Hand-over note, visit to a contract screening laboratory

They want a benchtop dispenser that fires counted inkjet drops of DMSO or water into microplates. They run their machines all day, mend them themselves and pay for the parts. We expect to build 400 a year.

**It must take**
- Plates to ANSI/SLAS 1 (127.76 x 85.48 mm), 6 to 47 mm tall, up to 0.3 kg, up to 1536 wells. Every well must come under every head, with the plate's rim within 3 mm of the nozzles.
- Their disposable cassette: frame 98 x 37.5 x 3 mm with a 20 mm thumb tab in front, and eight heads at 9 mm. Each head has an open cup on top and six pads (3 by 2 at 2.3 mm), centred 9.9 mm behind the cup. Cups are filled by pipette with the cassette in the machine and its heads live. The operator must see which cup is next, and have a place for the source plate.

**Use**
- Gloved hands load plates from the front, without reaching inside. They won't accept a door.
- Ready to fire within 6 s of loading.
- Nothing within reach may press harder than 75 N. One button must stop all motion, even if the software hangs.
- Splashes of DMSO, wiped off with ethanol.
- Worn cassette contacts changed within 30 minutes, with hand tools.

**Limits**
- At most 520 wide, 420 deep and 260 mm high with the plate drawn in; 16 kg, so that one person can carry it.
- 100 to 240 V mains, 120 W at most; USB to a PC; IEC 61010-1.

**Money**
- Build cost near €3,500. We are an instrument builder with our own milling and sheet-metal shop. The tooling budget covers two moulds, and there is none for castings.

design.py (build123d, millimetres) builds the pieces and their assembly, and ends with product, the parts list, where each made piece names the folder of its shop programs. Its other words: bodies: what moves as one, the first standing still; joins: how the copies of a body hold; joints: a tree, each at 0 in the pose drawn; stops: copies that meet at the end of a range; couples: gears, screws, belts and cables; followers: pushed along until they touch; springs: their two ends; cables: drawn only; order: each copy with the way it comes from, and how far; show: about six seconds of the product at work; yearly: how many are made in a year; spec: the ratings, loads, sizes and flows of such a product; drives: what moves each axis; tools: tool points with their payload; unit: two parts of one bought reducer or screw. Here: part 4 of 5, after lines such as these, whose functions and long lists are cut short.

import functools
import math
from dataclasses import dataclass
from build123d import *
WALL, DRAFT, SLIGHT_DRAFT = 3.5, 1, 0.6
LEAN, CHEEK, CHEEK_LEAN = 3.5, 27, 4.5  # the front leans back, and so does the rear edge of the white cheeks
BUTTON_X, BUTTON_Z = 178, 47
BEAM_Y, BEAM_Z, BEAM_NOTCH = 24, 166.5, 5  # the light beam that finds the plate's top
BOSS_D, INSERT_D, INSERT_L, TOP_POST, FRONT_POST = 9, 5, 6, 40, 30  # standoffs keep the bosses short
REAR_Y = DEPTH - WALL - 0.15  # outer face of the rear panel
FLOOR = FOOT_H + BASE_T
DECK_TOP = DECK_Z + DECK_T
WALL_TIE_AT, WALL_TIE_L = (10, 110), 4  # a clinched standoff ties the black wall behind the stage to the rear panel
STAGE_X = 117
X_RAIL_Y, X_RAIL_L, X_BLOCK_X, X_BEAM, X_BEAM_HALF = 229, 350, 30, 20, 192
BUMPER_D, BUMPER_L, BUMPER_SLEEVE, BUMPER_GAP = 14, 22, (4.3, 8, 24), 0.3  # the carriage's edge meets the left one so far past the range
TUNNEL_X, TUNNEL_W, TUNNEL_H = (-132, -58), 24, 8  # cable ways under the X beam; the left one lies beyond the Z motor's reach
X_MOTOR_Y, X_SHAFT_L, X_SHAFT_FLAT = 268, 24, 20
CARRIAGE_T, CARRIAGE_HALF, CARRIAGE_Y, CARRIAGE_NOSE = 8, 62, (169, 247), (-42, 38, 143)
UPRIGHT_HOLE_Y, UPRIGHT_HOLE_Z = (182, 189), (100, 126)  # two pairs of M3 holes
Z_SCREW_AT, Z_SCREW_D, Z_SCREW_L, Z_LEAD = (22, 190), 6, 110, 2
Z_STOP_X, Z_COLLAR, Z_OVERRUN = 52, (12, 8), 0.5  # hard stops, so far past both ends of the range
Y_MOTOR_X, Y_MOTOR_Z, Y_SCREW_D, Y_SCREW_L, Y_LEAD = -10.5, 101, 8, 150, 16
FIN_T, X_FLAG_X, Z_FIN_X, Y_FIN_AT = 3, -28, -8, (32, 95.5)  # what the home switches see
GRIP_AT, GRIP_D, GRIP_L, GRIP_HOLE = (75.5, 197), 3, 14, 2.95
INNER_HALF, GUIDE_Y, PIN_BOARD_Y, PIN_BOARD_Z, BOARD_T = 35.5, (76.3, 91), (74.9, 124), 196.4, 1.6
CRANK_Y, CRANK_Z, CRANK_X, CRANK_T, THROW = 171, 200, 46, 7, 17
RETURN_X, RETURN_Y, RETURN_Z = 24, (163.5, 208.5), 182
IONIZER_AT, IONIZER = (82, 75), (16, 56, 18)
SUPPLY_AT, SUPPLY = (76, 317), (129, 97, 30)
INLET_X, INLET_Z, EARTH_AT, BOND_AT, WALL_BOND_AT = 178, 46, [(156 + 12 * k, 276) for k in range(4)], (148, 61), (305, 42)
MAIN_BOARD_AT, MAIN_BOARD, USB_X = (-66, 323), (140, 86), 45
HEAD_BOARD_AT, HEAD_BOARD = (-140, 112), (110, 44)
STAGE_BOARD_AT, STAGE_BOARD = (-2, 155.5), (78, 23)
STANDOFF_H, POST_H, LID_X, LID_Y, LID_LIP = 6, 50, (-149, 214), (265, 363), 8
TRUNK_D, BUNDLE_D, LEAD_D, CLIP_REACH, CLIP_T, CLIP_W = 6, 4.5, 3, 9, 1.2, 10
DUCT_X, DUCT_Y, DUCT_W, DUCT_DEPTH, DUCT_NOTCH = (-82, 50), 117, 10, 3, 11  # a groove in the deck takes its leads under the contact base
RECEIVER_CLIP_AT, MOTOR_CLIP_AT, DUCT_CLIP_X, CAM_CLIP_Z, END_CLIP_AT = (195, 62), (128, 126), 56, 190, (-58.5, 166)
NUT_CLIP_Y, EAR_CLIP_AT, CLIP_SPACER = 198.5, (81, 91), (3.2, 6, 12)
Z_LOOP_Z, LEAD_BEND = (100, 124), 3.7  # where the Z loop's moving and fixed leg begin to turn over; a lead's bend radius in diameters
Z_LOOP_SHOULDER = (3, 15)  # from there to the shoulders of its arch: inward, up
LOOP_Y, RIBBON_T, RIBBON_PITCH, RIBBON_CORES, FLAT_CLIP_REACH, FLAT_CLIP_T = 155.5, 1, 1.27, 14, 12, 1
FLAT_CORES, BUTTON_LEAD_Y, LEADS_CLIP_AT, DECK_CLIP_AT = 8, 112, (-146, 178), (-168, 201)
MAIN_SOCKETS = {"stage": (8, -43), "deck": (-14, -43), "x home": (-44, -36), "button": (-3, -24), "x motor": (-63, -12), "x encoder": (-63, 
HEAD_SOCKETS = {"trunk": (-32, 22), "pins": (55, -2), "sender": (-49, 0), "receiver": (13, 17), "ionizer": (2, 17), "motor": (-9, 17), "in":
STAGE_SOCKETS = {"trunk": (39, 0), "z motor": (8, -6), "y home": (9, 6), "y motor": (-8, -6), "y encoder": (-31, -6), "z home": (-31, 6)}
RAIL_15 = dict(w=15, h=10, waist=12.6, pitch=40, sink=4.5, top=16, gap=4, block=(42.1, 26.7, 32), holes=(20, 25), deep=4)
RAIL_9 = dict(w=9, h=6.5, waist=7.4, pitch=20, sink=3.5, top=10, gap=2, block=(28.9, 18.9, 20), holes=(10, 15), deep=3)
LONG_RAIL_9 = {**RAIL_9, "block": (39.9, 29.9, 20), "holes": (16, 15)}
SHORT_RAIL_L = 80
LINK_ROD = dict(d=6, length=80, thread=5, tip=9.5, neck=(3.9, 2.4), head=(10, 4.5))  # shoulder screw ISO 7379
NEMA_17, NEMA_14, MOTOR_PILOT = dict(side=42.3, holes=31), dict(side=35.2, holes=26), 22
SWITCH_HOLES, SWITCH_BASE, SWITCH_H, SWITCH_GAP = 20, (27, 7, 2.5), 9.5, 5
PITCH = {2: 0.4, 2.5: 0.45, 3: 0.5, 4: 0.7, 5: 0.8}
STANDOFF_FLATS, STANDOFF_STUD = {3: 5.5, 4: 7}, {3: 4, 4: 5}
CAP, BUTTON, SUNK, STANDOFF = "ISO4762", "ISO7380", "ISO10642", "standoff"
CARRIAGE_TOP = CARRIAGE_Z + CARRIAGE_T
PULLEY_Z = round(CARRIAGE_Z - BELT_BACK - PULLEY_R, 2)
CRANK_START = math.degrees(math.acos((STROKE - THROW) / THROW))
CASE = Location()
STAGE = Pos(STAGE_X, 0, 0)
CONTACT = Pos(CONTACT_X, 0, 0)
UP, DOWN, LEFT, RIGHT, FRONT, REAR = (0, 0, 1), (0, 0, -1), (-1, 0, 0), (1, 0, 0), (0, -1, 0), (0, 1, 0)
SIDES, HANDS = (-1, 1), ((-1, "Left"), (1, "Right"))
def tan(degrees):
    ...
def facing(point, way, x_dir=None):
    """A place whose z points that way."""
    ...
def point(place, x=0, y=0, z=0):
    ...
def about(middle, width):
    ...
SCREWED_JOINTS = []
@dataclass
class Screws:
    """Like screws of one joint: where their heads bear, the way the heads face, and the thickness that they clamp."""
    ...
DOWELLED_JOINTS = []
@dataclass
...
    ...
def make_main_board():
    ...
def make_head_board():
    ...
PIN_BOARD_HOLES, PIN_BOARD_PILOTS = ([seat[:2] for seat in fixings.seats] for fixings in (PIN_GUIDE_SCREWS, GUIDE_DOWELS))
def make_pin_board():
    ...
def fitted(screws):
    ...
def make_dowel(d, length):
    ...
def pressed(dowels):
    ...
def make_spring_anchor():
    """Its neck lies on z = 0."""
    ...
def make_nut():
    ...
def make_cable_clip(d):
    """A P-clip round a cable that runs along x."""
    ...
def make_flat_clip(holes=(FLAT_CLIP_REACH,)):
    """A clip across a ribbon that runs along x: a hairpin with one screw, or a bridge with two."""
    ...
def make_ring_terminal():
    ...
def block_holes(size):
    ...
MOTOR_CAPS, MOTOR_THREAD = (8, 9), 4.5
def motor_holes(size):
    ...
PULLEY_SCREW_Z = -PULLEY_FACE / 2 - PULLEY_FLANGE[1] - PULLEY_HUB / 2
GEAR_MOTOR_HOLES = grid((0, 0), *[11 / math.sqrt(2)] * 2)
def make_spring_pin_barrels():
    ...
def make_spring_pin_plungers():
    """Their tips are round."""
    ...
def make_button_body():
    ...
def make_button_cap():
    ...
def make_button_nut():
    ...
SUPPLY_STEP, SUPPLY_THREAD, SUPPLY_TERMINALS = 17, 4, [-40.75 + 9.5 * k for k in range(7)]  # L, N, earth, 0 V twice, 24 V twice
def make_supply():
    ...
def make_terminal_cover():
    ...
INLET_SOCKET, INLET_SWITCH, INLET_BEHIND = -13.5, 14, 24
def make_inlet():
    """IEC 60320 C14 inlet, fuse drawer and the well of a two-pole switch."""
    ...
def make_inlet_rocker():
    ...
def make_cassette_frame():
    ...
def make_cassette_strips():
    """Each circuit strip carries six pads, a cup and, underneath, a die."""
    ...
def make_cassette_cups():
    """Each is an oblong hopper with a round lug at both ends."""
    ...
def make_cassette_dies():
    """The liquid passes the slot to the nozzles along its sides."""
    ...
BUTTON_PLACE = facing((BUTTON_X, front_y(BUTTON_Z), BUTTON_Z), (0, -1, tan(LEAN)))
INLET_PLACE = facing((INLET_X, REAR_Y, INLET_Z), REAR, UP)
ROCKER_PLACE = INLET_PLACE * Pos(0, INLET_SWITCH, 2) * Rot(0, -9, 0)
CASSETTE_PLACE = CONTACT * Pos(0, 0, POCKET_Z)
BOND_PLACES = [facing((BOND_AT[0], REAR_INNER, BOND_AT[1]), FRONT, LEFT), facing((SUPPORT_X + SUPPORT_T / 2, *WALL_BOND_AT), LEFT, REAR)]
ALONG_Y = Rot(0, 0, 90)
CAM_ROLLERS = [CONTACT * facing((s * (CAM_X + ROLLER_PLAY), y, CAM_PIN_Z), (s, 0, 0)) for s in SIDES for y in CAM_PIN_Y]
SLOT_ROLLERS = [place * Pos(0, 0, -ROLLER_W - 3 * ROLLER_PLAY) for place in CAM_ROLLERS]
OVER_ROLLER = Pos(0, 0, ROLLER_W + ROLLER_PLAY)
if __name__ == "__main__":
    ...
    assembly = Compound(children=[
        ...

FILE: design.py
        *[CONTACT * place * make_spring_anchor() for place in ANCHORS],  # Spring anchor
        CONTACT * facing((RETURN_X, RETURN_Y[0], RETURN_Z), REAR) * make_return_spring(),  # Return spring-1
        CONTACT * make_pin_carrier(),  # Pin carrier-1
        *[place * make_roller() for place in SLOT_ROLLERS],  # Slot roller
        *[place * make_roller() for place in CAM_ROLLERS],  # Cam roller
        *[place * OVER_ROLLER * make_long_pin() for place in CAM_ROLLERS],  # Long pin
        CONTACT * Pos(0, 0, PIN_BOARD_Z) * make_pin_board(),  # Pin board-1
        CONTACT * make_pin_guide(),  # Pin guide-1
        *pressed(GUIDE_DOWELS),  # Guide dowel
        *fitted(PIN_GUIDE_SCREWS),  # Pin guide screw
        CONTACT * make_spring_pin_barrels(),  # Spring pin barrels-1
        CONTACT * make_spring_pin_plungers(),  # Spring pin plungers-1
        CONTACT * make_contact_housing(),  # Contact housing-1
        *fitted(HOUSING_SCREWS),  # Housing screw
        *[CONTACT * facing((s * (INNER_HALF + 0.3), *GRIP_AT), (s, 0, 0)) * make_dowel(GRIP_D, GRIP_L) for s in SIDES],  # Grip pin

        Pos(*SUPPLY_AT, FLOOR) * make_supply(),  # Power supply-1
        Pos(*SUPPLY_AT, FLOOR) * make_terminal_cover(),  # Terminal cover-1
        *fitted(SUPPLY_SCREWS),  # Supply screw
        INLET_PLACE * make_inlet(),  # Mains inlet-1
        ROCKER_PLACE * make_inlet_rocker(),  # Mains rocker-1
        *fitted(INLET_SCREWS),  # Inlet screw
        *[Pos(x, y, FLOOR) * ALONG_Y * make_ring_terminal() for x, y in EARTH_AT],  # Earth terminal
        *fitted(EARTH_SCREWS),  # Earth screw
        *fitted(BOND_SCREW),  # Bond screw
        *fitted(WALL_BOND_SCREW),  # Wall bond screw
        *[place * make_ring_terminal() for place in BOND_PLACES],  # Bond terminal
        *[place * Pos(0, 0, EARTH_SCREWS.grip) * make_nut() for place in BOND_PLACES],  # Bond nut
        *fitted(MAIN_STANDOFFS),  # Main standoff
        Pos(*MAIN_BOARD_AT, FLOOR + STANDOFF_H) * make_main_board(),  # Main board-1
        *fitted(MAIN_BOARD_SCREWS),  # Main board screw
        *fitted(HEAD_STANDOFFS),  # Head standoff
        Pos(*HEAD_BOARD_AT, DECK_TOP + STANDOFF_H) * make_head_board(),  # Head board-1
        *fitted(HEAD_BOARD_SCREWS),  # Head board screw
        CASE * make_bulkhead(),  # Bulkhead-1
        *fitted(BULKHEAD_SCREWS),  # Bulkhead screw
        *fitted(LID_STANDOFFS),  # Lid standoff
        CASE * make_electronics_cover(),  # Electronics cover-1
        *fitted(LID_SCREWS),  # Lid screw
        *[Pos(x, y, FLOOR) * make_cable_clip(TRUNK_D) for x, y in CLIPS_AT],  # Cable clip
        *[Pos(x, y, FLOOR) * make_cable_clip(LEAD_D) for x, y in LEAD_CLIPS_AT],  # Lead clip
        *fitted(CLIP_SCREWS),  # Clip screw
        *[place * make_cable_clip(LEAD_D) for place in (RECEIVER_CLIP, MOTOR_CLIP, CONTACT * END_CLIP)],  # Lead clip
        DUCT_CLIP * make_cable_clip(BUNDLE_D),  # Bundle clip-5
        CONTACT * CAM_CLIP * make_cable_clip(BUNDLE_D),  # Bundle clip-6
        *fitted(DECK_CLIP_SCREWS),  # Deck clip screw
        *fitted(END_CLIP_SCREW),  # End clip screw
        *fitted(CAM_CLIP_SCREW),  # Cam clip screw
        *[Pos(x, y, FLOOR) * make_flat_clip() for x, y in RIBBON_CLIPS_AT],  # Ribbon clip
        *fitted(RIBBON_CLIP_SCREWS),  # Ribbon clip screw
        BUTTON_PLACE * make_button_body(),  # Power button-1
        BUTTON_PLACE * make_button_cap(),  # Button cap-1
        BUTTON_PLACE * Pos(0, 0, 2 - WALL) * make_button_nut(),  # Button nut-1

        CASSETTE_PLACE * make_cassette_frame(),  # Cassette frame-1
        CASSETTE_PLACE * make_cassette_strips(),  # Cassette strips-1
        CASSETTE_PLACE * make_cassette_cups(),  # Cassette cups-1
        CASSETTE_PLACE * make_cassette_dies(),  # Cassette dies-1
    ])


def copies(name, count=1, first=1):
    return [f"{name}-{k}" for k in range(first, first + count)]


def named(*things):
    """The copies' names of screwed and dowelled joints, of lists of names and of single pieces."""
    names = []
    for thing in things:
        names += copies(thing.name, len(thing.seats)) if isinstance(thing, (Screws, Dowels)) else thing if isinstance(thing, list) else [thing if thing[-1].isdigit() or thing[0] == "@" else f"{thing}-1"]
    return names


def put(way, travel, *things):
    return {"put": named(*things), "from": way, "travel": travel}


def from_the_rear(*things):
    return {"put": named(*things), "path": [[0, 0, 0.5], [0, 120, 0]]}


def drive(screws, travel=0):
    return put(screws.out, travel or screws.length + 8, screws)


def group(name, first, *steps):
    return {"group": name, "steps": [{"put": named(*first) if isinstance(first, tuple) else named(first)}, *steps]}


def thread(d, start, end, male=False, pitch=None):
    return {"male": male, "d": d, "pitch": pitch or PITCH[d], "from": start, "to": end}


def tapped(points, z, depth):
    return [thread(3, (x, y, z), (x, y, z - depth)) for x, y in points]


def made(folder, material, finish):
    return {"folder": folder, "material": material, "finish": finish}


def bought(name, material, finish, grams, threads=None, **more):
    return {"bought": name, "material": material, "finish": finish, "grams": grams, **({"threads": threads} if threads else {}), **more}


def fastener(screws):
    if screws.head != STANDOFF:
        return {"bought": f"{screws.head} M{screws.d}x{screws.length}", "finish": "stainless steel"}
    d, top = screws.d, screws.length
    threads = [thread(d, (0, 0, 0), (0, 0, -STANDOFF_STUD[d]), True), thread(d, (0, 0, top), (0, 0, top - min(top - 1.5, 2 * d)))]
    return bought(f"brass standoff M{d} x {top}, male-female, stud {STANDOFF_STUD[d]} long", "brass", "brass", round(0.0072 * STANDOFF_FLATS[d] ** 2 * top, 1), threads)


def joint(name, kind, on, moves, at, axis, travel=None, **more):
    return {"name": name, "type": kind, "on": on, "moves": moves, "at": at, "axis": axis, **({"range": travel} if travel else {}), **more}


ALLOY, BRIGHT, BLACK = "aluminium 6061-T6", "aluminium", "black anodised"
WHITE, BLUE, GREY = "#f4f4f2 paint", "#2f86e8 paint", "#aeaba8 paint"
X_GUIDE, SHORT_GUIDE = f"profile rail and carriage miniature 15, standard, {X_RAIL_L} long, 4.61 kN", f"profile rail and carriage miniature 9, standard, {SHORT_RAIL_L} long, 1.86 kN"
SHUTTLE_GUIDE = f"profile rail and carriage miniature 9, long, {SHORT_RAIL_L} long, 2.55 kN"
X_STEPPER = f"NEMA stepper motor 17, 42 x 40, D shaft 5, 0.42 N m, 1.7 A, with a flat {X_SHAFT_FLAT} long and 1000-line encoder"
Y_STEPPER = f"lead screw stepper motor 17 x 34, Tr8 x {Y_LEAD}, {Y_SCREW_L} long, 0.26 N m, 1.3 A, with 1000-line encoder"
Z_STEPPER = f"lead screw stepper motor 14 x 28, Tr6 x {Z_LEAD}, {Z_SCREW_L} long, 0.12 N m, 0.8 A"
PLANETARY, IDLER, SLOT_SWITCH = "planetary gear motor, 28 mm, 100:1, 24 V 0.35 A, 60 rpm, 0.6 N m", "idler pulley GT2, 20 teeth, 6 mm belt, bore 4, on two ball bearings", "slotted optical switch 5 V, 5 mm gap, with plug"
PUSH_BUTTON, INLET = "panel push button 16 mm, momentary, flush, 3 A, lit 24 V", "IEC appliance inlet with switch and fuse, C14, 10 A, screwed"
POWER_SUPPLY, CASSETTE = "enclosed power supply 24 V 108 W, 4.5 A, 129 x 97 x 30", "T8 dispensehead cassette, eight thermal inkjet heads at 9 mm"
CONTACT_PINS = "spring contact pins, set of 48, 1.07 mm barrel with collar, round tip, 3 mm stroke, 0.5 N and 3 A each"

pieces = {
    "Top cover": made("top_cover", "ABS", WHITE),
    "Front cover": made("front_cover", "ABS", WHITE),
    "Recess wall": made("recess_wall", "aluminium 5052-H32", BLUE),
    "Left panel": made("left_panel", "steel DC01", GREY),
    "Right panel": made("right_panel", "steel DC01", GREY),
    "Rear panel": made("rear_panel", "steel DC01", GREY),
    "Bay wall": made("bay_wall", "steel DC01", "black paint"),
    "Bulkhead": made("bulkhead", "steel DC01", "black paint"),
    "Electronics cover": made("electronics_cover", "steel DC01", "black paint"),
    "Base plate": made("base_plate", ALLOY, BLACK),
    "Deck support": made("deck_support", ALLOY, BLACK),
    "Deck": made("deck", ALLOY, BRIGHT),
    "Strike plate": made("strike_plate", ALLOY, BRIGHT),
    "Beam holder": made("beam_holder", ALLOY, BLACK),
    "X beam": made("x_beam", ALLOY, BLACK),
    "X motor bracket": made("x_motor_bracket", ALLOY, BLACK),
    "Idler bracket": made("idler_bracket", ALLOY, BLACK),
    "Belt spring": made("belt_spring", "spring steel", "zinc steel"),
    "Idler guard": made("idler_guard", "PA12", "black plastic"),
    "X carriage": made("x_carriage", ALLOY, BLACK),
    "Belt clamp": made("belt_clamp", ALLOY, BLACK),
    "X flag": made("x_flag", ALLOY, BLACK),
    "Upright": made("upright", ALLOY, BRIGHT),
    "Z carriage": made("z_carriage", ALLOY, BLACK),
    "Nut bracket": made("nut_bracket", ALLOY, BLACK),
    "Y rod": made("y_rod", "hardened shaft steel", "ground steel"),
    "Tail bar": made("tail_bar", ALLOY, BLACK),
    "Plate holder": made("plate_holder", ALLOY, BRIGHT),
    "Clamp lever": made("clamp_lever", ALLOY, BRIGHT),
    "Clamp spring": made("clamp_spring", "stainless steel 304", "stainless steel"),
    "Short pin": made("short_pin", "stainless steel 303", "stainless steel"),
    "Long pin": made("long_pin", "stainless steel 303", "stainless steel"),
    **{name: made("roller", "acetal (POM)", "black plastic") for name in ("Clamp roller", "Crank roller", "Cam roller", "Slot roller")},
    "Contact base": made("contact_base", ALLOY, BRIGHT),
    "Left cam plate": made("left_cam_plate", ALLOY, BLACK),
    "Right cam plate": made("right_cam_plate", ALLOY, BLACK),
    "Left shuttle plate": made("left_shuttle_plate", ALLOY, BLACK),
    "Right shuttle plate": made("right_shuttle_plate", ALLOY, BLACK),
    "Shuttle floor": made("shuttle_floor", ALLOY, BLACK),
    "Pusher": made("pusher", ALLOY, BLACK),
    "Link spring": made("link_spring", "spring steel", "zinc steel"),
    "Return spring": made("return_spring", "spring steel", "zinc steel"),
    "Gear motor bracket": made("gear_motor_bracket", ALLOY, BLACK),
    "Crank": made("crank", ALLOY, BLACK),
    "Pin carrier": made("pin_carrier", ALLOY, BLACK),
    "Pin guide": made("pin_guide", "PPS-GF40", "black plastic"),
    "Contact housing": made("contact_housing", "PA12", "black plastic"),
    **{f"{name} board": made(f"{name.lower()}_board", "FR4", "black plastic" if name in ("Head", "Pin") else "green plastic") for name in ("Main", "Head", "Stage", "Pin")},

    **{screws.name: fastener(screws) for screws in SCREWED_JOINTS},
    **{dowels.name: {"bought": f"ISO2338 {dowels.d}x{dowels.length}"} for dowels in DOWELLED_JOINTS},
    **{name: {"bought": "BEARING 683", "finish": "stainless steel"} for name in ("Jaw race", "Jaw roller")},
    **{name: {"bought": "BEARING 625"} for name in ("X bearing", "X bearing race")},
    **{name: {"bought": "BEARING 686"} for name in ("Crank bearing", "Crank bearing race")},
    "Link rod": bought("shoulder screw 6 x 80, M5, ISO 7379, 12.9", "alloy steel 12.9", "blackened steel", 21.5, [thread(LINK_ROD["thread"], (0, 0, -LINK_ROD["neck"][1]), (0, 0, -LINK_ROD["tip"]), True)]),
    "Spring anchor": bought("grooved pin with neck DIN 1469, 3 x 12", "stainless steel 303", "stainless steel", 0.65),
    "Wall tie": {"bought": f"STANDOFF M3x{WALL_TIE_L}"},
    "Clip spacer": bought("aluminium round spacer M3 x 12, plain, outside 6", "aluminium 6061", BRIGHT, 0.65),
    "Z collar": bought("set collar 6 x 12 x 8, tapped M3", "stainless steel 303", "stainless steel", 5.1, [thread(3, (Z_SCREW_D / 2, 0, Z_COLLAR[1] / 2), (Z_COLLAR[0] / 2, 0, Z_COLLAR[1] / 2))]),
    "Collar set screw": {"bought": "ISO4026 M3x3"},
    "Grip pin": bought(f"grooved pin ISO 8741 {GRIP_D} x {GRIP_L}, knurled over half its length", "stainless steel 303", "stainless steel", 0.8),
    "Bond nut": {"bought": "ISO4032 M4"},
    "Bush washer": bought("large washer ISO 7093, 3.2 x 9 x 0.8", "stainless steel 304", "stainless steel", 0.35),
    "Beam set screw": {"bought": "ISO4026 M3x4"},
    **{name: {"bought": "ISO4026 M3x5"} for name in ("Pulley set screw", "Crank set screw")},
    **{name: {"bought": f"INSERT M4x{INSERT_L}"} for name in ("Top insert", "Front insert")},
    **{name: {"bought": "CLINCH M3"} for name in ("Side nut", "Rear nut")},
    "Foot": bought("rubber foot 20 x 15, screw hole M4, 9 kg", "rubber", "black rubber", 4.8),
    "Bumper": bought(f"stop buffer {BUMPER_D} x {BUMPER_SLEEVE[2]}, 90 Shore A on a steel sleeve, screw hole M{BUMPER_SCREWS.d}", "polyurethane and steel", "black rubber", 9.4),
    "Cable clip": bought(f"cable clip for a {TRUNK_D} mm cable, nylon, screwed", "PA6", "black plastic", 0.6),
    "Bundle clip": bought(f"cable clip for a {BUNDLE_D} mm cable, nylon, screwed", "PA6", "black plastic", 0.5),
    "Lead clip": bought(f"cable clip for a {LEAD_D} mm cable, nylon, screwed", "PA6", "black plastic", 0.4),
    "Ribbon clip": bought("flat cable clamp for an 18 mm ribbon, nylon, one screw", "PA6", "black plastic", 0.7),
    "Loop clip": bought("flat cable clamp for an 18 mm ribbon, nylon, two screws", "PA6", "black plastic", 0.8),
    **{name: bought("crimp ring terminal M4 with lock teeth, 0.75-2.5 mm2", "copper, tinned", "tin", 0.8) for name in ("Earth terminal", "Bond terminal")},
    "X rail": bought(X_GUIDE, "bearing steel", "ground steel", 371),
    "X block": bought(X_GUIDE, "bearing steel", "ground steel", 59, tapped(block_holes(RAIL_15), RAIL_15["top"], RAIL_15["deep"])),
    "Z rail": bought(SHORT_GUIDE, "bearing steel", "ground steel", 30),
    "Z block": bought(SHORT_GUIDE, "bearing steel", "ground steel", 16, tapped(block_holes(RAIL_9), RAIL_9["top"], RAIL_9["deep"])),
    "Shuttle rail": bought(SHUTTLE_GUIDE, "bearing steel", "ground steel", 30),
    "Shuttle block": bought(SHUTTLE_GUIDE, "bearing steel", "ground steel", 26, tapped(block_holes(LONG_RAIL_9), RAIL_9["top"], RAIL_9["deep"])),
    "Ball bush": bought("linear ball bush 8 x 15 x 45, long, 431 N", "bearing steel", "ground steel", 31),
    "X motor": bought(X_STEPPER, "die-cast aluminium", BRIGHT, 53, tapped(motor_holes(NEMA_17), 0, MOTOR_THREAD)),
    "X stator": bought(X_STEPPER, "laminated steel", "black paint", 160),
    "X rotor": bought(X_STEPPER, "steel", "ground steel", 67),
    "X encoder": bought(X_STEPPER, "PC", "black plastic", 15),
    "Y motor": bought(Y_STEPPER, "die-cast aluminium", "black paint", 54, tapped(motor_holes(NEMA_17), 0, MOTOR_THREAD)),
    "Y stator": bought(Y_STEPPER, "laminated steel", "black paint", 115),
    "Y lead screw": bought(Y_STEPPER, "stainless steel 304", "rolled steel", 96),
    "Y nut": bought(Y_STEPPER, "brass", "brass", 14),
    "Y encoder": bought(Y_STEPPER, "PC", "black plastic", 15),
    "Z motor": bought(Z_STEPPER, "die-cast aluminium", BRIGHT, 38, tapped(motor_holes(NEMA_14), 0, MOTOR_THREAD)),
    "Z stator": bought(Z_STEPPER, "laminated steel", "black paint", 62),
    "Z lead screw": bought(Z_STEPPER, "stainless steel 304", "rolled steel", 48),
    "Z nut": bought(Z_STEPPER, "acetal (POM)", "#cdbf9a plastic", 3.5),
    "Pulley": bought("GT2 pulley with hub, 20 teeth, for 6 mm belt, bore 5", "aluminium 6061", BRIGHT, 6, [thread(3, (2.5, 0, PULLEY_SCREW_Z), (8, 0, PULLEY_SCREW_Z))]),
    "Idler": bought(IDLER, "aluminium 6061", BRIGHT, 4),
    "Idler race": bought(IDLER, "bearing steel", "ground steel", 2),
    "Belt": bought("timing belt round-tooth 2 mm, 6 wide, open, 800 long", "rubber", "black rubber", 5.9, flexible=True),
    "Gear motor": bought(PLANETARY, "steel and zinc", "steel", 171, tapped(GEAR_MOTOR_HOLES, 0, 5)),
    "Gear motor shaft": bought(PLANETARY, "steel C45", "steel", 5.3),
    **{name: bought(SLOT_SWITCH, "PC", "black plastic", 2) for name in ("X home switch", "Y home switch", "Z home switch", "End switch")},
    "Beam sender": bought("through-beam sender 5 V, red LED 650 nm, 6 x 18, 1 mm aperture", "brass", "nickel", 3),
    "Beam receiver": bought("through-beam receiver 5 V, 6 x 18, 1 mm aperture", "brass", "nickel", 3),
    "Ionizer": bought("ionizer bar 24 V 2 W, three emitters with guard", "ABS", "black plastic", 35),
    "Spring pin barrels": bought(CONTACT_PINS, "brass", "gold", 3.2),
    "Spring pin plungers": bought(CONTACT_PINS, "brass", "gold", 1),
    "Power supply": bought(POWER_SUPPLY, "aluminium", BRIGHT, 340, [thread(3, (x - SUPPLY_AT[0], y - SUPPLY_AT[1], 0), (x - SUPPLY_AT[0], y - SUPPLY_AT[1], SUPPLY_THREAD)) for x, y, _ in SUPPLY_SCREWS.seats]),
    "Terminal cover": bought(POWER_SUPPLY, "PC", "clear", 2),
    "Mains inlet": bought(INLET, "PA6", "black plastic", 28),
    "Mains rocker": bought(INLET, "PC", "black plastic", 1.5),
    "Power button": bought(PUSH_BUTTON, "stainless steel 304", "stainless steel", 13.7, [thread(16, (0, 0, 0), (0, 0, -15), True, 1)]),
    "Button cap": bought(PUSH_BUTTON, "stainless steel 304", "stainless steel", 2.3),
    "Button nut": bought(PUSH_BUTTON, "nickel brass", "nickel", 2.4, [thread(16, (0, 0, -2), (0, 0, -5), False, 1)]),
    "Cassette frame": bought(CASSETTE, "PPS-GF40", "black plastic", 10),
    "Cassette strips": bought(CASSETTE, "FR4", "#c8862a plastic", 1.2),
    "Cassette cups": bought(CASSETTE, "PP", "#e8e8e4 plastic", 0.5),
    "Cassette dies": bought(CASSETTE, "silicon", "dark grey plastic", 0.04),
}

X_BLOCKS, Z_BLOCKS, Z_RAILS, UPRIGHTS, BUSHES, RODS, GRIP_PINS = (copies(name, 2) for name in ("X block", "Z block", "Z rail", "Upright", "Ball bush", "Y rod", "Grip pin"))
ROLLERS, INNER_ROLLERS, LONG_PINS, BUSH_WASHERS = copies("Cam roller", 4), copies("Slot roller", 4), copies("Long pin", 4), copies("Bush washer", 2)
CARRIAGE_DOWELS = named(X_BLOCK_DOWELS, UPRIGHT_DOWELS, Z_STOP_PINS)

bodies = {
    "frame": named("Base plate"),
    "X carriage": named(X_BLOCKS, "X carriage", CARRIAGE_DOWELS, X_BLOCK_SCREWS, "Belt clamp", BELT_CLAMP_SCREWS, "X flag", X_FLAG_SCREWS, "Z motor", "Z stator", Z_MOTOR_SCREWS, UPRIGHTS, UPRIGHT_SCREWS,
                        Z_RAILS, Z_RAIL_SCREWS, "Z home switch", Z_HOME_SCREWS, STAGE_STANDOFFS, "Stage board", STAGE_BOARD_SCREWS, LOOP_STANDOFF, "Loop clip", LOOP_CLIP_SCREW,
                        "Clip spacer", copies("Bundle clip", 2), BOARD_CLIP_SCREW, UPRIGHT_CLIP_SCREW),
    "Z carriage": named(Z_BLOCKS, "Z carriage", Z_BLOCK_SCREWS, "Nut bracket", NUT_BRACKET_SCREWS, "Z nut", Z_NUT_SCREWS, BUSHES, "Y motor", "Y stator", "Y encoder", Y_MOTOR_SCREWS,
                        BUSH_WASHERS, BUSH_SCREWS, "Y home switch", Y_HOME_SCREWS, copies("Bundle clip", 2, 3), EAR_CLIP_SCREW, NUT_CLIP_SCREW),
    "holder": named("Plate holder", RODS, HOLDER_SCREWS, "Tail bar", TAIL_SCREWS, "Y nut", Y_NUT_SCREWS, "Stop pin", "Short pin-1", "Clamp spring"),
    "clamp": named("Clamp lever", "Short pin-2", JAW_PIN, "Jaw race"),
    "jaw roller": named("Jaw roller"),
    "clamp roller": named("Clamp roller"),
    "X rotor": named("X rotor", "Pulley", "Pulley set screw", "X bearing race"),
    "idler": named("Idler"),
    "Z rotor": named("Z lead screw", "Z collar", "Collar set screw"),
    "Y rotor": named("Y lead screw"),
    "crank": named("Gear motor shaft", "Crank", "Crank set screw", "Short pin-3", "Crank bearing race"),
    "crank roller": named("Crank roller"),
    "shuttle": named("Shuttle block", "Shuttle floor", SHUTTLE_BLOCK_SCREWS, "Left shuttle plate", "Right shuttle plate", *SHUTTLE_SCREWS, "Spring anchor-1", "Link spring"),
    "pusher": named("Pusher", "Link rod"),
    "block": named("Pin carrier", LONG_PINS, "Pin board", "Pin guide", GUIDE_DOWELS, PIN_GUIDE_SCREWS, "Spring pin barrels", "Contact housing", HOUSING_SCREWS, GRIP_PINS),
    **{f"cam roller {k}": [roller] for k, roller in enumerate(ROLLERS, 1)},
    **{f"slot roller {k}": [roller] for k, roller in enumerate(INNER_ROLLERS, 1)},
    "plungers": named("Spring pin plungers"),
    "button": named("Button cap"),
    "rocker": named("Mains rocker"),
}

pressed_in = {
    "Base plate-1": named(BASE_DOWELS), "Deck-1": named(DECK_DOWELS, CONTACT_DOWELS), "X carriage-1": CARRIAGE_DOWELS,
    "X motor bracket-1": ["X bearing-1"], "Shuttle floor-1": ["Spring anchor-1"], "Contact base-1": ["Spring anchor-2"], "Bay wall-1": ["Wall tie-1"],
    "Gear motor bracket-1": named(CRANK_STOP, "Crank bearing"), "Pin guide-1": named(GUIDE_DOWELS), "Jaw pin-1": ["Jaw race-1"],
    "Top cover-1": copies("Top insert", 2), "Front cover-1": copies("Front insert", 4),
    "Left panel-1": copies("Side nut", 3), "Right panel-1": copies("Side nut", 3, 4), "Rear panel-1": copies("Rear nut", 4),
    "Plate holder-1": ["Stop pin-1", "Short pin-1"], "Clamp lever-1": ["Short pin-2", "Jaw pin-1"], "Crank-1": ["Short pin-3"],
    "Pin carrier-1": LONG_PINS, "Contact housing-1": GRIP_PINS,
}

order = [
    {"put": ["Base plate-1"]},
    drive(BASE_DOWELS), put(DOWN, 20, copies("Foot", 4)), drive(FOOT_SCREWS, 25),
    put(UP, 30, "X beam"), drive(X_BEAM_SCREWS), put(UP, 20, "X rail"), drive(X_RAIL_SCREWS),
    put(RIGHT, 160, X_BLOCKS), put(UP, 20, copies("Bumper", 2)), drive(BUMPER_SCREWS),
    group("X motor", ("X motor", "X stator", "X rotor", "X encoder"), put(FRONT, 25, "Pulley"), put(UP, 12, "Pulley set screw")),
    group("X drive", "X motor bracket", put(REAR, 30, "X bearing", "X bearing race"), put(REAR, 40, "@X motor"), drive(X_MOTOR_SCREWS)),
    put(UP, 60, "@X drive"), drive(X_BRACKET_SCREWS),
    put(RIGHT, 25, "Belt spring"), put(RIGHT, 50, "Idler bracket"), put(REAR, 20, "Idler", "Idler race"), drive(IDLER_SCREW),
    put(UP, 20, "X home switch"), drive(X_HOME_SCREWS),
    put(UP, 15, copies("Cable clip", 2), copies("Lead clip", 3), copies("Ribbon clip", 2)), drive(CLIP_SCREWS), drive(RIBBON_CLIP_SCREWS),

    group("X carriage", "X carriage", drive(X_BLOCK_DOWELS), drive(UPRIGHT_DOWELS), drive(LOOP_STANDOFF),
          put(DOWN, 120, "Z motor", "Z stator", "Z lead screw"), drive(Z_MOTOR_SCREWS),
          put(UP, 20, UPRIGHTS), drive(UPRIGHT_SCREWS), put(REAR, 60, Z_RAILS), drive(Z_RAIL_SCREWS), drive(Z_STOP_PINS),
          put(UP, 20, "Z home switch"), drive(Z_HOME_SCREWS), put(FRONT, 10, "X flag"), drive(X_FLAG_SCREWS),
          drive(STAGE_STANDOFFS), put(UP, 15, "Stage board"), drive(STAGE_BOARD_SCREWS), put(UP, 10, "Loop clip"), drive(LOOP_CLIP_SCREW),
          put(UP, 10, "Clip spacer"), put(UP, 10, "Bundle clip-1"), drive(BOARD_CLIP_SCREW)),
    put(UP, 60, "@X carriage"), drive(X_BLOCK_SCREWS),
    # The open belt is fed round the pulley through the bracket's window, and round the idler. Its ends are clamped, and the idler's bracket is locked where the spring has put it
    {"put": ["Belt-1"], "in_place": "threaded"}, {"put": ["Belt clamp-1"], "path": [[0, 0, -2], [0, 30, 0]]}, drive(BELT_CLAMP_SCREWS),
    drive(IDLER_BRACKET_SCREWS), put(UP, 45, "Idler guard"), drive(GUARD_SCREWS),
    group("Z carriage", "Z carriage", put(REAR, 55, BUSHES), put(REAR, 10, BUSH_WASHERS), drive(BUSH_SCREWS),
          put(FRONT, 45, "Nut bracket"), drive(NUT_BRACKET_SCREWS), put(FRONT, 160, "Y motor", "Y stator", "Y lead screw", "Y encoder"), drive(Y_MOTOR_SCREWS),
          put(REAR, 20, "Y home switch"), drive(Y_HOME_SCREWS), put(DOWN, 15, "Bundle clip-4"), drive(NUT_CLIP_SCREW), put(REAR, 10, "Bundle clip-3"), drive(EAR_CLIP_SCREW)),
    put(UP, 85, Z_BLOCKS), put(UP, 105, "@Z carriage"), drive(Z_BLOCK_SCREWS),  # screwed to the blocks where the rails hold them
    put(RIGHT, 10, "Bundle clip-2"), drive(UPRIGHT_CLIP_SCREW),
    put(UP, 80, "Z nut"), drive(Z_NUT_SCREWS), group("Z collar", "Z collar", put(FRONT, 10, "Collar set screw")), put(UP, 15, "@Z collar"),
    group("clamp", "Clamp lever", drive(JAW_PIN), put(DOWN, 10, "Jaw race", "Jaw roller"), put(DOWN, 10, "Clamp roller"), put(DOWN, 15, "Short pin-2")),
    group("holder", "Plate holder", put(DOWN, 15, RODS), drive(HOLDER_SCREWS), drive(STOP_PINS), put(REAR, 25, "Clamp spring"),
          put(UP, 20, "@clamp"), put(UP, 15, "Short pin-1")),
    put(FRONT, 170, "@holder"), put(REAR, 70, "Tail bar"), drive(TAIL_SCREWS), put(REAR, 70, "Y nut"), drive(Y_NUT_SCREWS),

    from_the_rear("Bulkhead"), drive(BULKHEAD_SCREWS), from_the_rear("Power supply", "Terminal cover"), drive(SUPPLY_SCREWS),
    put(UP, 15, copies("Earth terminal", len(EARTH_AT))), drive(EARTH_SCREWS), drive(MAIN_STANDOFFS), put(UP, 20, "Main board"), drive(MAIN_BOARD_SCREWS),
    drive(LID_STANDOFFS, 15), put(UP, 20, copies("Deck support", 2)), drive(SUPPORT_SCREWS),

    group("pin block", "Pin carrier",
          group("pin board", "Pin guide", drive(GUIDE_DOWELS), put(UP, 20, "Spring pin barrels", "Spring pin plungers"), put(UP, 12, "Pin board")),
          put(DOWN, 20, "@pin board"), drive(PIN_GUIDE_SCREWS),
          put(FRONT, 50, "Contact housing"), drive(HOUSING_SCREWS), put(LEFT, 20, "Grip pin-1"), put(RIGHT, 20, "Grip pin-2")),
    group("shuttle", "Shuttle floor", put(DOWN, 10, "Spring anchor-1"), put(LEFT, 15, "Left shuttle plate"), drive(SHUTTLE_SCREWS[0]), put(RIGHT, 15, "Right shuttle plate"), drive(SHUTTLE_SCREWS[1]), put(UP, 50, "@pin block"),
          put(LEFT, 10, INNER_ROLLERS[:2]), put(LEFT, 10, ROLLERS[:2]), put(LEFT, 20, LONG_PINS[:2]),
          put(RIGHT, 10, INNER_ROLLERS[2:]), put(RIGHT, 10, ROLLERS[2:]), put(RIGHT, 20, LONG_PINS[2:]),
          put(UP, 30, "Pusher"), put(REAR, 20, "Link spring"), put(REAR, 100, "Link rod")),
    group("crank", "Crank", put(LEFT, 10, "Crank roller"), put(LEFT, 15, "Short pin-3")),
    group("contact drive", "Gear motor bracket", drive(CRANK_STOP), put(RIGHT, 15, "Crank bearing", "Crank bearing race"),
          put(RIGHT, 25, "Gear motor", "Gear motor shaft"), drive(GEAR_MOTOR_SCREWS), put(LEFT, 15, "@crank"), put(point(Rot(CRANK_START, 0, 0), z=1), 12, "Crank set screw")),
    # The leads of the receiver, gearmotor and ionizer are laid in the deck's groove before the contact base covers it
    group("contact base", "Contact base", put(UP, 15, "Spring anchor-2")),
    group("deck", "Deck", drive(DECK_DOWELS), drive(CONTACT_DOWELS), put(UP, 15, "@contact base"), drive(CONTACT_FRONT_SCREWS), drive(CONTACT_REAR_SCREWS),
          put(UP, 15, "Shuttle rail"), drive(SHUTTLE_RAIL_SCREWS), put(UP, 15, copies("End switch", 2)), drive(END_SWITCH_SCREWS),
          put(REAR, 50, "Shuttle block"), put(UP, 60, "@shuttle"), drive(SHUTTLE_BLOCK_SCREWS), put(RIGHT, 50, "Return spring"),
          put(LEFT, 15, "Left cam plate"), put(RIGHT, 15, "Right cam plate"), drive(CAM_SCREWS), put(UP, 50, "@contact drive"), drive(GEAR_BRACKET_SCREWS),
          put(UP, 15, copies("Lead clip", 3, 4), "Bundle clip-5"), drive(DECK_CLIP_SCREWS), drive(END_CLIP_SCREW), put(LEFT, 10, "Bundle clip-6"), drive(CAM_CLIP_SCREW),
          put(UP, 25, "Ionizer"), drive(IONIZER_SCREWS), drive(HEAD_STANDOFFS), put(UP, 15, "Head board"), drive(HEAD_BOARD_SCREWS),
          put(DOWN, 20, copies("Beam holder", 2)), drive(BEAM_HOLDER_SCREWS), put(LEFT, 25, "Beam sender"), put(RIGHT, 25, "Beam receiver"), put(UP, 10, copies("Beam set screw", 2))),
    put(UP, 40, "@deck"), drive(DECK_SCREWS),

    group("front cover", "Front cover", put(REAR, 15, copies("Front insert", 4)), drive(FRONT_STANDOFFS, 15), put((0, -1, tan(LEAN)), 45, "Power button", "Button cap"), put((0, 1, -tan(LEAN)), 40, "Button nut")),
    put(FRONT, 150, "@front cover"), drive(FRONT_COVER_SCREWS, 110), put(FRONT, 80, "Strike plate"), drive(STRIKE_SCREWS),
    group("bay wall", "Bay wall", put(FRONT, 10, "Wall tie")), put(REAR, 280, "@bay wall"), *map(drive, LINER_SCREWS), drive(WALL_BOND_SCREW), put(LEFT, 12, "Bond terminal-2"), put(LEFT, 12, "Bond nut-2"),
    from_the_rear("Electronics cover"), drive(LID_SCREWS),
    group("left panel", "Left panel", put(FRONT, 10, copies("Side nut", 3))),
    group("right panel", "Right panel", put(FRONT, 10, copies("Side nut", 3, 4))),
    put(REAR, 350, "@left panel"), put(REAR, 350, "@right panel"), drive(SIDE_SCREWS),
    group("rear panel", "Rear panel", put(FRONT, 10, copies("Rear nut", 4)), put(REAR, 40, "Mains inlet", "Mains rocker"), drive(INLET_SCREWS),
          drive(BOND_SCREW), put(FRONT, 15, "Bond terminal"), put(FRONT, 15, "Bond nut")),
    put(REAR, 80, "@rear panel"), drive(REAR_SCREWS), drive(WALL_TIE_SCREW),  # the inlet is wired with the panel held off, on the leads' service loops
    put(UP, 65, "Recess wall"), drive(RECESS_SCREWS), drive(WING_SCREWS),
    group("top cover", "Top cover", put(DOWN, 15, copies("Top insert", 2)), drive(TOP_STANDOFFS, 15)),
    put(UP, 70, "@top cover"), drive(TOP_COVER_SCREWS, 175), drive(SKIRT_SCREWS),
    {"put": named("Cassette frame", "Cassette strips", "Cassette cups", "Cassette dies"), "path": [[0, 0, 4.5], [0, -80, 0]]},
]


def lead(d, *runs, finish="black plastic"):
    """A cable through runs of (body, (point, direction), ...)."""
    return {"d": d, "finish": finish, "through": [[body, *([round(c, 4) for c in v] for v in pair)] for body, *points in runs for pair in points]}


def plug(board_at, sockets, floor, name, way=DOWN):
    """Where a cable meets its socket: upright ones from above, those at a board's edge from the side."""
    x, y = sockets[name]
    return (board_at[0] + x, board_at[1] + y, floor + STANDOFF_H + BOARD_T + (6 if way == DOWN else 3.5)), way

main = functools.partial(plug, MAIN_BOARD_AT, MAIN_SOCKETS, FLOOR)
head = functools.partial(plug, HEAD_BOARD_AT, HEAD_SOCKETS, DECK_TOP)
stage = functools.partial(plug, (STAGE_X + STAGE_BOARD_AT[0], STAGE_BOARD_AT[1]), STAGE_SOCKETS, CARRIAGE_TOP)


def terminal(k, way):
    return (SUPPLY_AT[0] + SUPPLY[0] / 2 - 7, SUPPLY_AT[1] + SUPPLY_TERMINALS[k], FLOOR + 20.6), way


def laid(d, *corners):
    """The points of a lead that runs straight from corner to corner, and is bent round each."""
    corners, radius = [Vector(corner) for corner in corners], LEAD_BEND * d
    ways = [(b - a).normalized() for a, b in zip(corners, corners[1:])]
    points = [(corners[0], ways[0])]
    for corner, before, after in zip(corners[1:], ways, ways[1:]):
        half = before.get_angle(after) / 2
        run, middle = radius * tan(half), corner + (after - before).normalized() * radius * (math.hypot(1, tan(half)) - 1)
        points += [(corner - before * run, before), (middle, before + after), (corner + after * run, after)]
    return *points, (corners[-1], ways[-1])


def through(clip, d, ends, u=0, v=0):
    """Two corners in line with a clip of that size, so far along its x; u, v: off its middle, toward the screw and away from the face."""
    return [point(clip, x, u, d / 2 + CLIP_T + v) for x in ends]


def from_above(socket, height, pin=0):
    """The last two corners of a lead; pin: how far right of the socket's middle."""
    (x, y, z), _ = socket
    return (x + pin, y, z + height), (x + pin, y, z)


def under_contact_base(name, u, v, lane, pin=0):
    """A deck lead's way from the clip before the groove to the head board; lane: its place across the groove."""
    low = DECK_TOP - DUCT_DEPTH / 2
    return (*through(DUCT_CLIP, BUNDLE_D, (9, -7), u, v), (DUCT_X[1] - 12, DUCT_Y + lane, low), (DUCT_X[0] + 24, DUCT_Y + lane, low),
            *through(CONTACT * CAM_CLIP, BUNDLE_D, (CAM_CLIP_Z - low, -15 - v), -u, v), *from_above(head(name), 16 + v, pin))


def under_z_carriage(u):
    """A Y motor lead's way through the clip on the nut bracket, and under the Z carriage's plate to its rear."""
    return *through(STAGE * NUT_CLIP, BUNDLE_D, (9, u - 15), u), (151 - u, 227 - u, 70.5)


def z_loop(d, u, v, start, end):
    """A lead that crosses the Z joint, with its corners before and after the loop; u, v: its place in the bundle."""
    moving = through(STAGE * EAR_CLIP, BUNDLE_D, (15, EAR_CLIP_AT[1] - Z_LOOP_Z[0]), u, v)
    fixed = through(STAGE * UPRIGHT_CLIP, BUNDLE_D, (UPRIGHT_HOLE_Z[0] - Z_LOOP_Z[1], 14 - v), -v, -u)
    first, last = Vector(moving[1]), Vector(fixed[0])
    over = Vector(last.X - first.X, last.Y - first.Y) / 2
    inward, up = over.normalized() * Z_LOOP_SHOULDER[0], Vector(0, 0, Z_LOOP_SHOULDER[1])
    return lead(d, ("Z carriage", *laid(d, *start, *moving), (first + up + inward, over.normalized() + UP)),
                ("X carriage", (last + up - inward, over.normalized() + DOWN), *laid(d, *fixed, (last.X - 1, 160 + u, 87 + v), *through(STAGE * BOARD_CLIP, BUNDLE_D, (-14, 11), -u, v), *end)))


def service_loop(centre, radius, heights, turns):
    """Spare length, wound down from one height to the other; clockwise from its right side if turns is negative, else from its left."""
    sense, count = math.copysign(1, turns), 4 * abs(turns)
    ring = [Pos(*centre, heights[0] + (heights[1] - heights[0]) * k / count) * Rot(0, 0, sense * 90 * k) for k in range(count + 1)]
    return [(point(place, -sense * radius), point(Rot(0, 0, sense * 90 * k), y=-1)) for k, place in enumerate(ring)]


def cores(count, pitch):
    return [(k - (count - 1) / 2) * pitch for k in range(count)]


# Electrics
# Mains, 100-240 V, 2 A: inlet, T 3.15 A fuse and two-pole switch, then L and N to the supply. The inlet's earth lies alone under its screw in the base, and has the most slack.
# The supply, rear panel and bay wall have an earth lead and a screw each; side panels, bulkhead and electronics cover are bonded by their screws, on bare seats.
# Standby 24 V, 4.5 A: from the supply to the main board, through a 4 A fuse. Converters make 5 V, 1 A and 3.3 V, 0.3 A of it, for the controller, encoders and home switches.
# Switched 24 V, for all four motor drivers, the button's lamp and the deck trunk: through a MOSFET that a latch holds on. The controller can only set the latch;
# the power button clears it by a wire of its own, and so cuts every drive and the firing rail. No axis has a brake.
# 5 V, 0.5 A: from a converter on the head board, for the end switches and light beam. The pins, the heads' logic and the LEDs get it through a 0.5 A fuse and a MOSFET, only while the block is down.
# Firing rail, 32 V, 0.2 A: from a fused step-up converter on the head board, through an electronic fuse that trips at 0.25 A and reports its current, over the flat cable to the spring pins.
# It is off until the heads have their 5 V and the controller, once they have answered on their data line, switches it on. A head is selected only for the length of a strobe.
# X motor 1.7 A: TMC2226 (2.8 A peak), set to stall at the belt's 33 N, own lead. X encoder and X home switch: controller inputs, own leads.
# Y motor 1.3 A and Z motor: TMC2226 each, over the stage trunk and the stage board. Y encoder, Y and Z home switches: the same way.
# The Z driver's shunts limit it to 0.33 A, or 60 N, and it reports a stall.
# Gearmotor 0.35 A: DRV8871 (limited to 0.29 A, or 0.5 N m, so that a block held near the cams' corner stalls it), over the deck trunk and the head board. End switches and light beam: the same way.
# The end switches see the shuttle, not the crank: if a finger or a cassette that lies high holds the block up, the pins stay dead and the controller turns the crank back.
# Ionizer 0.1 A: logic-level MOSFET on the head board. On each board, only plugs of like voltage and use fit the same socket.
TAB_Y_END, BARREL, COIL_AT = REAR_Y - INLET_BEHIND - 8, (18.3, 0, 2.45), (186, 312)
SUPPLY_EARTH_END, EARTH_END, PANEL_EARTH_END, WALL_EARTH_END = (point(Pos(x, y, FLOOR) * ALONG_Y, *BARREL) for x, y in EARTH_AT)
LOW, LEAD_LOW = (FLOOR + d / 2 + CLIP_T for d in (TRUNK_D, LEAD_D))
RIBBON_LOW, RIBBON_HIGH = (z + FLAT_CLIP_H / 2 for z in (FLOOR, CARRIAGE_TOP + STANDOFF_H))
LOOP_X, LOOP_R, FOLD_R = STAGE_X + CARRIAGE_HALF, (RIBBON_HIGH - RIBBON_LOW) / 2, 14
(LEFT_WAY, RIBBON_WAY), BEAM_SIDES = TUNNEL_X, about(X_RAIL_Y, X_BEAM)


def floor_way(x, offset):
    """The way of the X home switch's or the button's lead through their common clip and the left tunnel."""
    clip_x, y = LEADS_CLIP_AT[0], LEADS_CLIP_AT[1] + offset
    return ((clip_x - 6, y, LOW), RIGHT), ((clip_x + 6, y, LOW), RIGHT), ((x, 194, LEAD_LOW), REAR), ((x, BEAM_SIDES[1] + 2, LEAD_LOW), REAR)


def ribbon_core(u):
    (x, y, z), _ = main("stage", FRONT)
    (end_x, end_y, end_z), _ = stage("trunk", LEFT)
    lane = LOOP_Y + u
    return lead(RIBBON_T, ("frame", ((x + 0.7 * u, y, z), FRONT), ((RIBBON_WAY + u, 248, RIBBON_LOW), FRONT), ((RIBBON_WAY + u, LOOP_Y + FOLD_R, RIBBON_LOW), FRONT),
                           ((RIBBON_WAY + FOLD_R, lane, RIBBON_LOW), RIGHT), ((38, lane, RIBBON_LOW), RIGHT)),
                ("X carriage", ((LOOP_X, lane, RIBBON_LOW), RIGHT), ((LOOP_X + LOOP_R, lane, RIBBON_LOW + LOOP_R), UP), ((LOOP_X, lane, RIBBON_HIGH), LEFT),
                 ((LOOP_X - 12, lane, RIBBON_HIGH), LEFT), ((end_x, end_y + 0.7 * u, end_z), LEFT)))


cables = [
    lead(2.2, ("frame", ((192, TAB_Y_END, 50), FRONT), *service_loop(COIL_AT, 14, (52, 48), -1), ((170, 276.25, 43), LEFT), terminal(0, LEFT)), finish="brown plastic"),
    lead(2.2, ("frame", ((192, TAB_Y_END, 42), FRONT), *service_loop(COIL_AT, 14, (43, 39), -1), ((174, 285.75, 39), LEFT), terminal(1, LEFT)), finish="blue plastic"),
    lead(2.2, ("frame", ((164.5, TAB_Y_END, 46), FRONT), *service_loop(COIL_AT, 18, (35, 28), 2), (EARTH_END, FRONT)), finish="green plastic"),
    lead(2.2, ("frame", (SUPPLY_EARTH_END, REAR), ((156, 304, 32.5), UP), ((146, 295.25, 41.6), LEFT), terminal(2, LEFT)), finish="green plastic"),
    lead(2.2, ("frame", (point(BOND_PLACES[0], *BARREL), LEFT), ((120, 355, 63), FRONT), ((145, 335, 66), RIGHT), *service_loop(COIL_AT, 14, (65, 58), 1),
               ((181, 303, 50), (0.6, 0.2, -1)), ((181, 316, 34), DOWN), ((180, 305, 23.45), FRONT), (PANEL_EARTH_END, FRONT)), finish="green plastic"),
    lead(2.2, ("frame", (point(BOND_PLACES[1], *BARREL), REAR), ((204, 337, 29), (-1, 0, -1)), ((192, 322, 23.45), FRONT), (WALL_EARTH_END, FRONT)), finish="green plastic"),
    *[lead(2.2, ("frame", terminal(k, RIGHT), ((143, y, 41.6), RIGHT), ((151, y, 49.6), UP), ((143, y, 57.6), LEFT), ((16, 311 + s * 2, 57.6), LEFT), ((-4, 311 + s * 2, 38), DOWN)), finish=colour)
      for k, y, s, colour in ((4, 314.25, -1, "black plastic"), (5, 323.75, 1, "red plastic"))],
    lead(3, ("frame", ((-173, 303.5, PULLEY_Z), RIGHT), ((-143, 311, PULLEY_Z), RIGHT), main("x motor"))),
    lead(2.5, ("frame", ((-180, 314, PULLEY_Z), RIGHT), ((-142, 330, PULLEY_Z), (1, 0.6, 0)), main("x encoder"))),
    # The round cables pass left of all that the X flag and the Z motor sweep
    lead(2, ("frame", ((-149.5, 147, 24), LEFT), ((-159, 156, 22.5), REAR), ((-159, 168, 23), REAR), *floor_way(LEFT_WAY + 7, -1.6),
             ((-122, 263, 31.5), (0.2, 1, 0.4)), ((-113, 279, 43), (0.3, 1, 0.3)), main("x home"))),
    lead(LEAD_D, ("frame", ((BUTTON_X, 35, 45), REAR), ((168, 80, 29), (-0.5, 1, -0.4)), ((130, BUTTON_LEAD_Y, LEAD_LOW), LEFT), ((-150, BUTTON_LEAD_Y, LEAD_LOW), LEFT),
                  ((-165, 127, LEAD_LOW), REAR), ((-165, 166, LEAD_LOW), REAR), *floor_way(LEFT_WAY + 3, 1),
                  ((-128, 263, 32), (0, 1, 0.4)), ((-122, 286, 48), (0.6, 1, 0.3)), ((-84, 299, 49), RIGHT), main("button"))),
    lead(TRUNK_D, ("frame", main("deck", FRONT), ((-98, 262, 27), LEFT), ((LEFT_WAY + 11, 262, LOW), LEFT), ((LEFT_WAY - 7, 244, LOW), FRONT), ((LEFT_WAY - 7, BEAM_SIDES[0], LOW), FRONT),
                   ((LEFT_WAY - 25, DECK_CLIP_AT[1], LOW), LEFT), ((-185, DECK_CLIP_AT[1], LOW), LEFT), ((-205, DECK_CLIP_AT[1], 45), UP),
                   ((-205, DECK_CLIP_AT[1], 160), UP), ((-190, 175, 186), (1, -1.5, 0.1)), ((-172, 140, 184.1), FRONT), head("trunk", FRONT))),
    # The stage trunk is a high-flex ribbon, which guides itself as it rolls at 25 times its thickness between its clips.
    *[ribbon_core(u) for u in cores(RIBBON_CORES, RIBBON_PITCH)],
    lead(2.5, ("X carriage", *laid(2.5, (139, 174, 33.5), (139, 162, 33.5), (161, 167, 33.5), (161, 167, 81), (152, 148, 83), *from_above(stage("z motor"), 12.5)))),
    lead(1.5, ("X carriage", *laid(1.5, (105.5, 211, 68), (96, 211, 68), (84, 185, 68), (84, 173, 68), (84, 173, 87), *from_above(stage("z home"), 8.4)))),
    # Three high-flex leads cross the Z joint as one loop, which rolls at a radius of 22 between the clips on the Z carriage's ear and on the right upright.
    z_loop(2.5, -1, 0, [(106.5, 182.5, 82), (106.5, 182.5, 67.5), *under_z_carriage(1)], from_above(stage("y motor"), 10)),
    z_loop(2, 1.25, 0, [(106.5, 172, 88), (106.5, 172, 70), *under_z_carriage(-1.25)], [(106, 153, 93), *from_above(stage("y encoder"), 12)]),
    z_loop(1.5, 0.4, 1.45, [(153.6, 225, Y_FIN_AT[1] - SWITCH_BASE[1] / 2), (153.6, 225, 75)], [stage("y home")[0]]),
    *[lead(0.9, ("frame", ((-85, 110 + u, 181.6), RIGHT), ((-80, 110 + u, 188), UP), ((-80, 110 + u, 214), UP), ((-70, 114 + u, 222), RIGHT)),
           ("block", ((-32, 130 + u / 2, 220), (1, 0, -0.3)), ((-20 + u, 130, 206), DOWN), ((-20 + u, 123, 199), FRONT)), finish="white plastic") for u in cores(FLAT_CORES, 1)],
    # The deck's leads are clipped to it, and pass under the contact base, so that none hangs over the stage
    *[lead(1.2, ("frame", *laid(1.2, (119, CRANK_Y + s * 10, CRANK_Z), (MOTOR_CLIP_AT[0] + s * 0.7, CRANK_Y + s * 10, CRANK_Z), *through(MOTOR_CLIP, LEAD_D, (-12, 9.5), s * 0.7),
                                (100, DUCT_Y + 3 + s * 0.7, DECK_TOP + 3 + s), *under_contact_base("motor", 0.4, s * 1.55, 2.4 + s * 0.7, -s * 1.25))), finish=colour)
      for s, colour in ((-1, "red plastic"), (1, "black plastic"))],
    lead(2.5, ("frame", *laid(2.5, (IONIZER_AT[0], 103, 183), (IONIZER_AT[0], DUCT_Y - 1, 182), *under_contact_base("ionizer", -1, 0, -2.5)))),
    lead(2, ("frame", *laid(2, (220, BEAM_Y, BEAM_Z), (228, BEAM_Y, BEAM_Z), (228, BEAM_Y, 184), *through(RECEIVER_CLIP, LEAD_D, (-12, 12)), (96, DUCT_Y + 1, DECK_TOP + 1.5), *under_contact_base("receiver", 1.25, 0, 0)))),
    *[lead(1, ("frame", ((-220, BEAM_Y + s, BEAM_Z), LEFT), ((-226, BEAM_Y + s, 173), UP), ((-220, 36, 182 - s), (0.6, 1, 0)), ((-208, 85, 190 - s), REAR), ((-198, 109 - s, 197 - s), (1, 0.3, 0)),
               (point(Pos(*head("sender")[0]), y=-s), DOWN)), finish=colour) for s, colour in ((-1.2, "red plastic"), (1.2, "black plastic"))],
    *[lead(1.5, ("frame", *laid(1.5, (-68, y - s * SWITCH_BASE[1] / 2, 182), *through(CONTACT * END_CLIP, LEAD_D, (10.5, -10), s * 0.75), *from_above(head(name), 12))))
      for s, (_, y), name in zip(SIDES, END_SWITCH_AT, ("out", "in"))],
]

product = {
    "name": "Digital microplate liquid dispenser",
    "yearly": 400,
    "pieces": pieces,
    "bodies": bodies,
    "joins": [[pin, host, "press"] for host, pins in pressed_in.items() for pin in pins]
             + [["Spring pin barrels-1", "Pin board-1", "solder"], ["Cassette frame-1", "Deck-1", "rests"]],
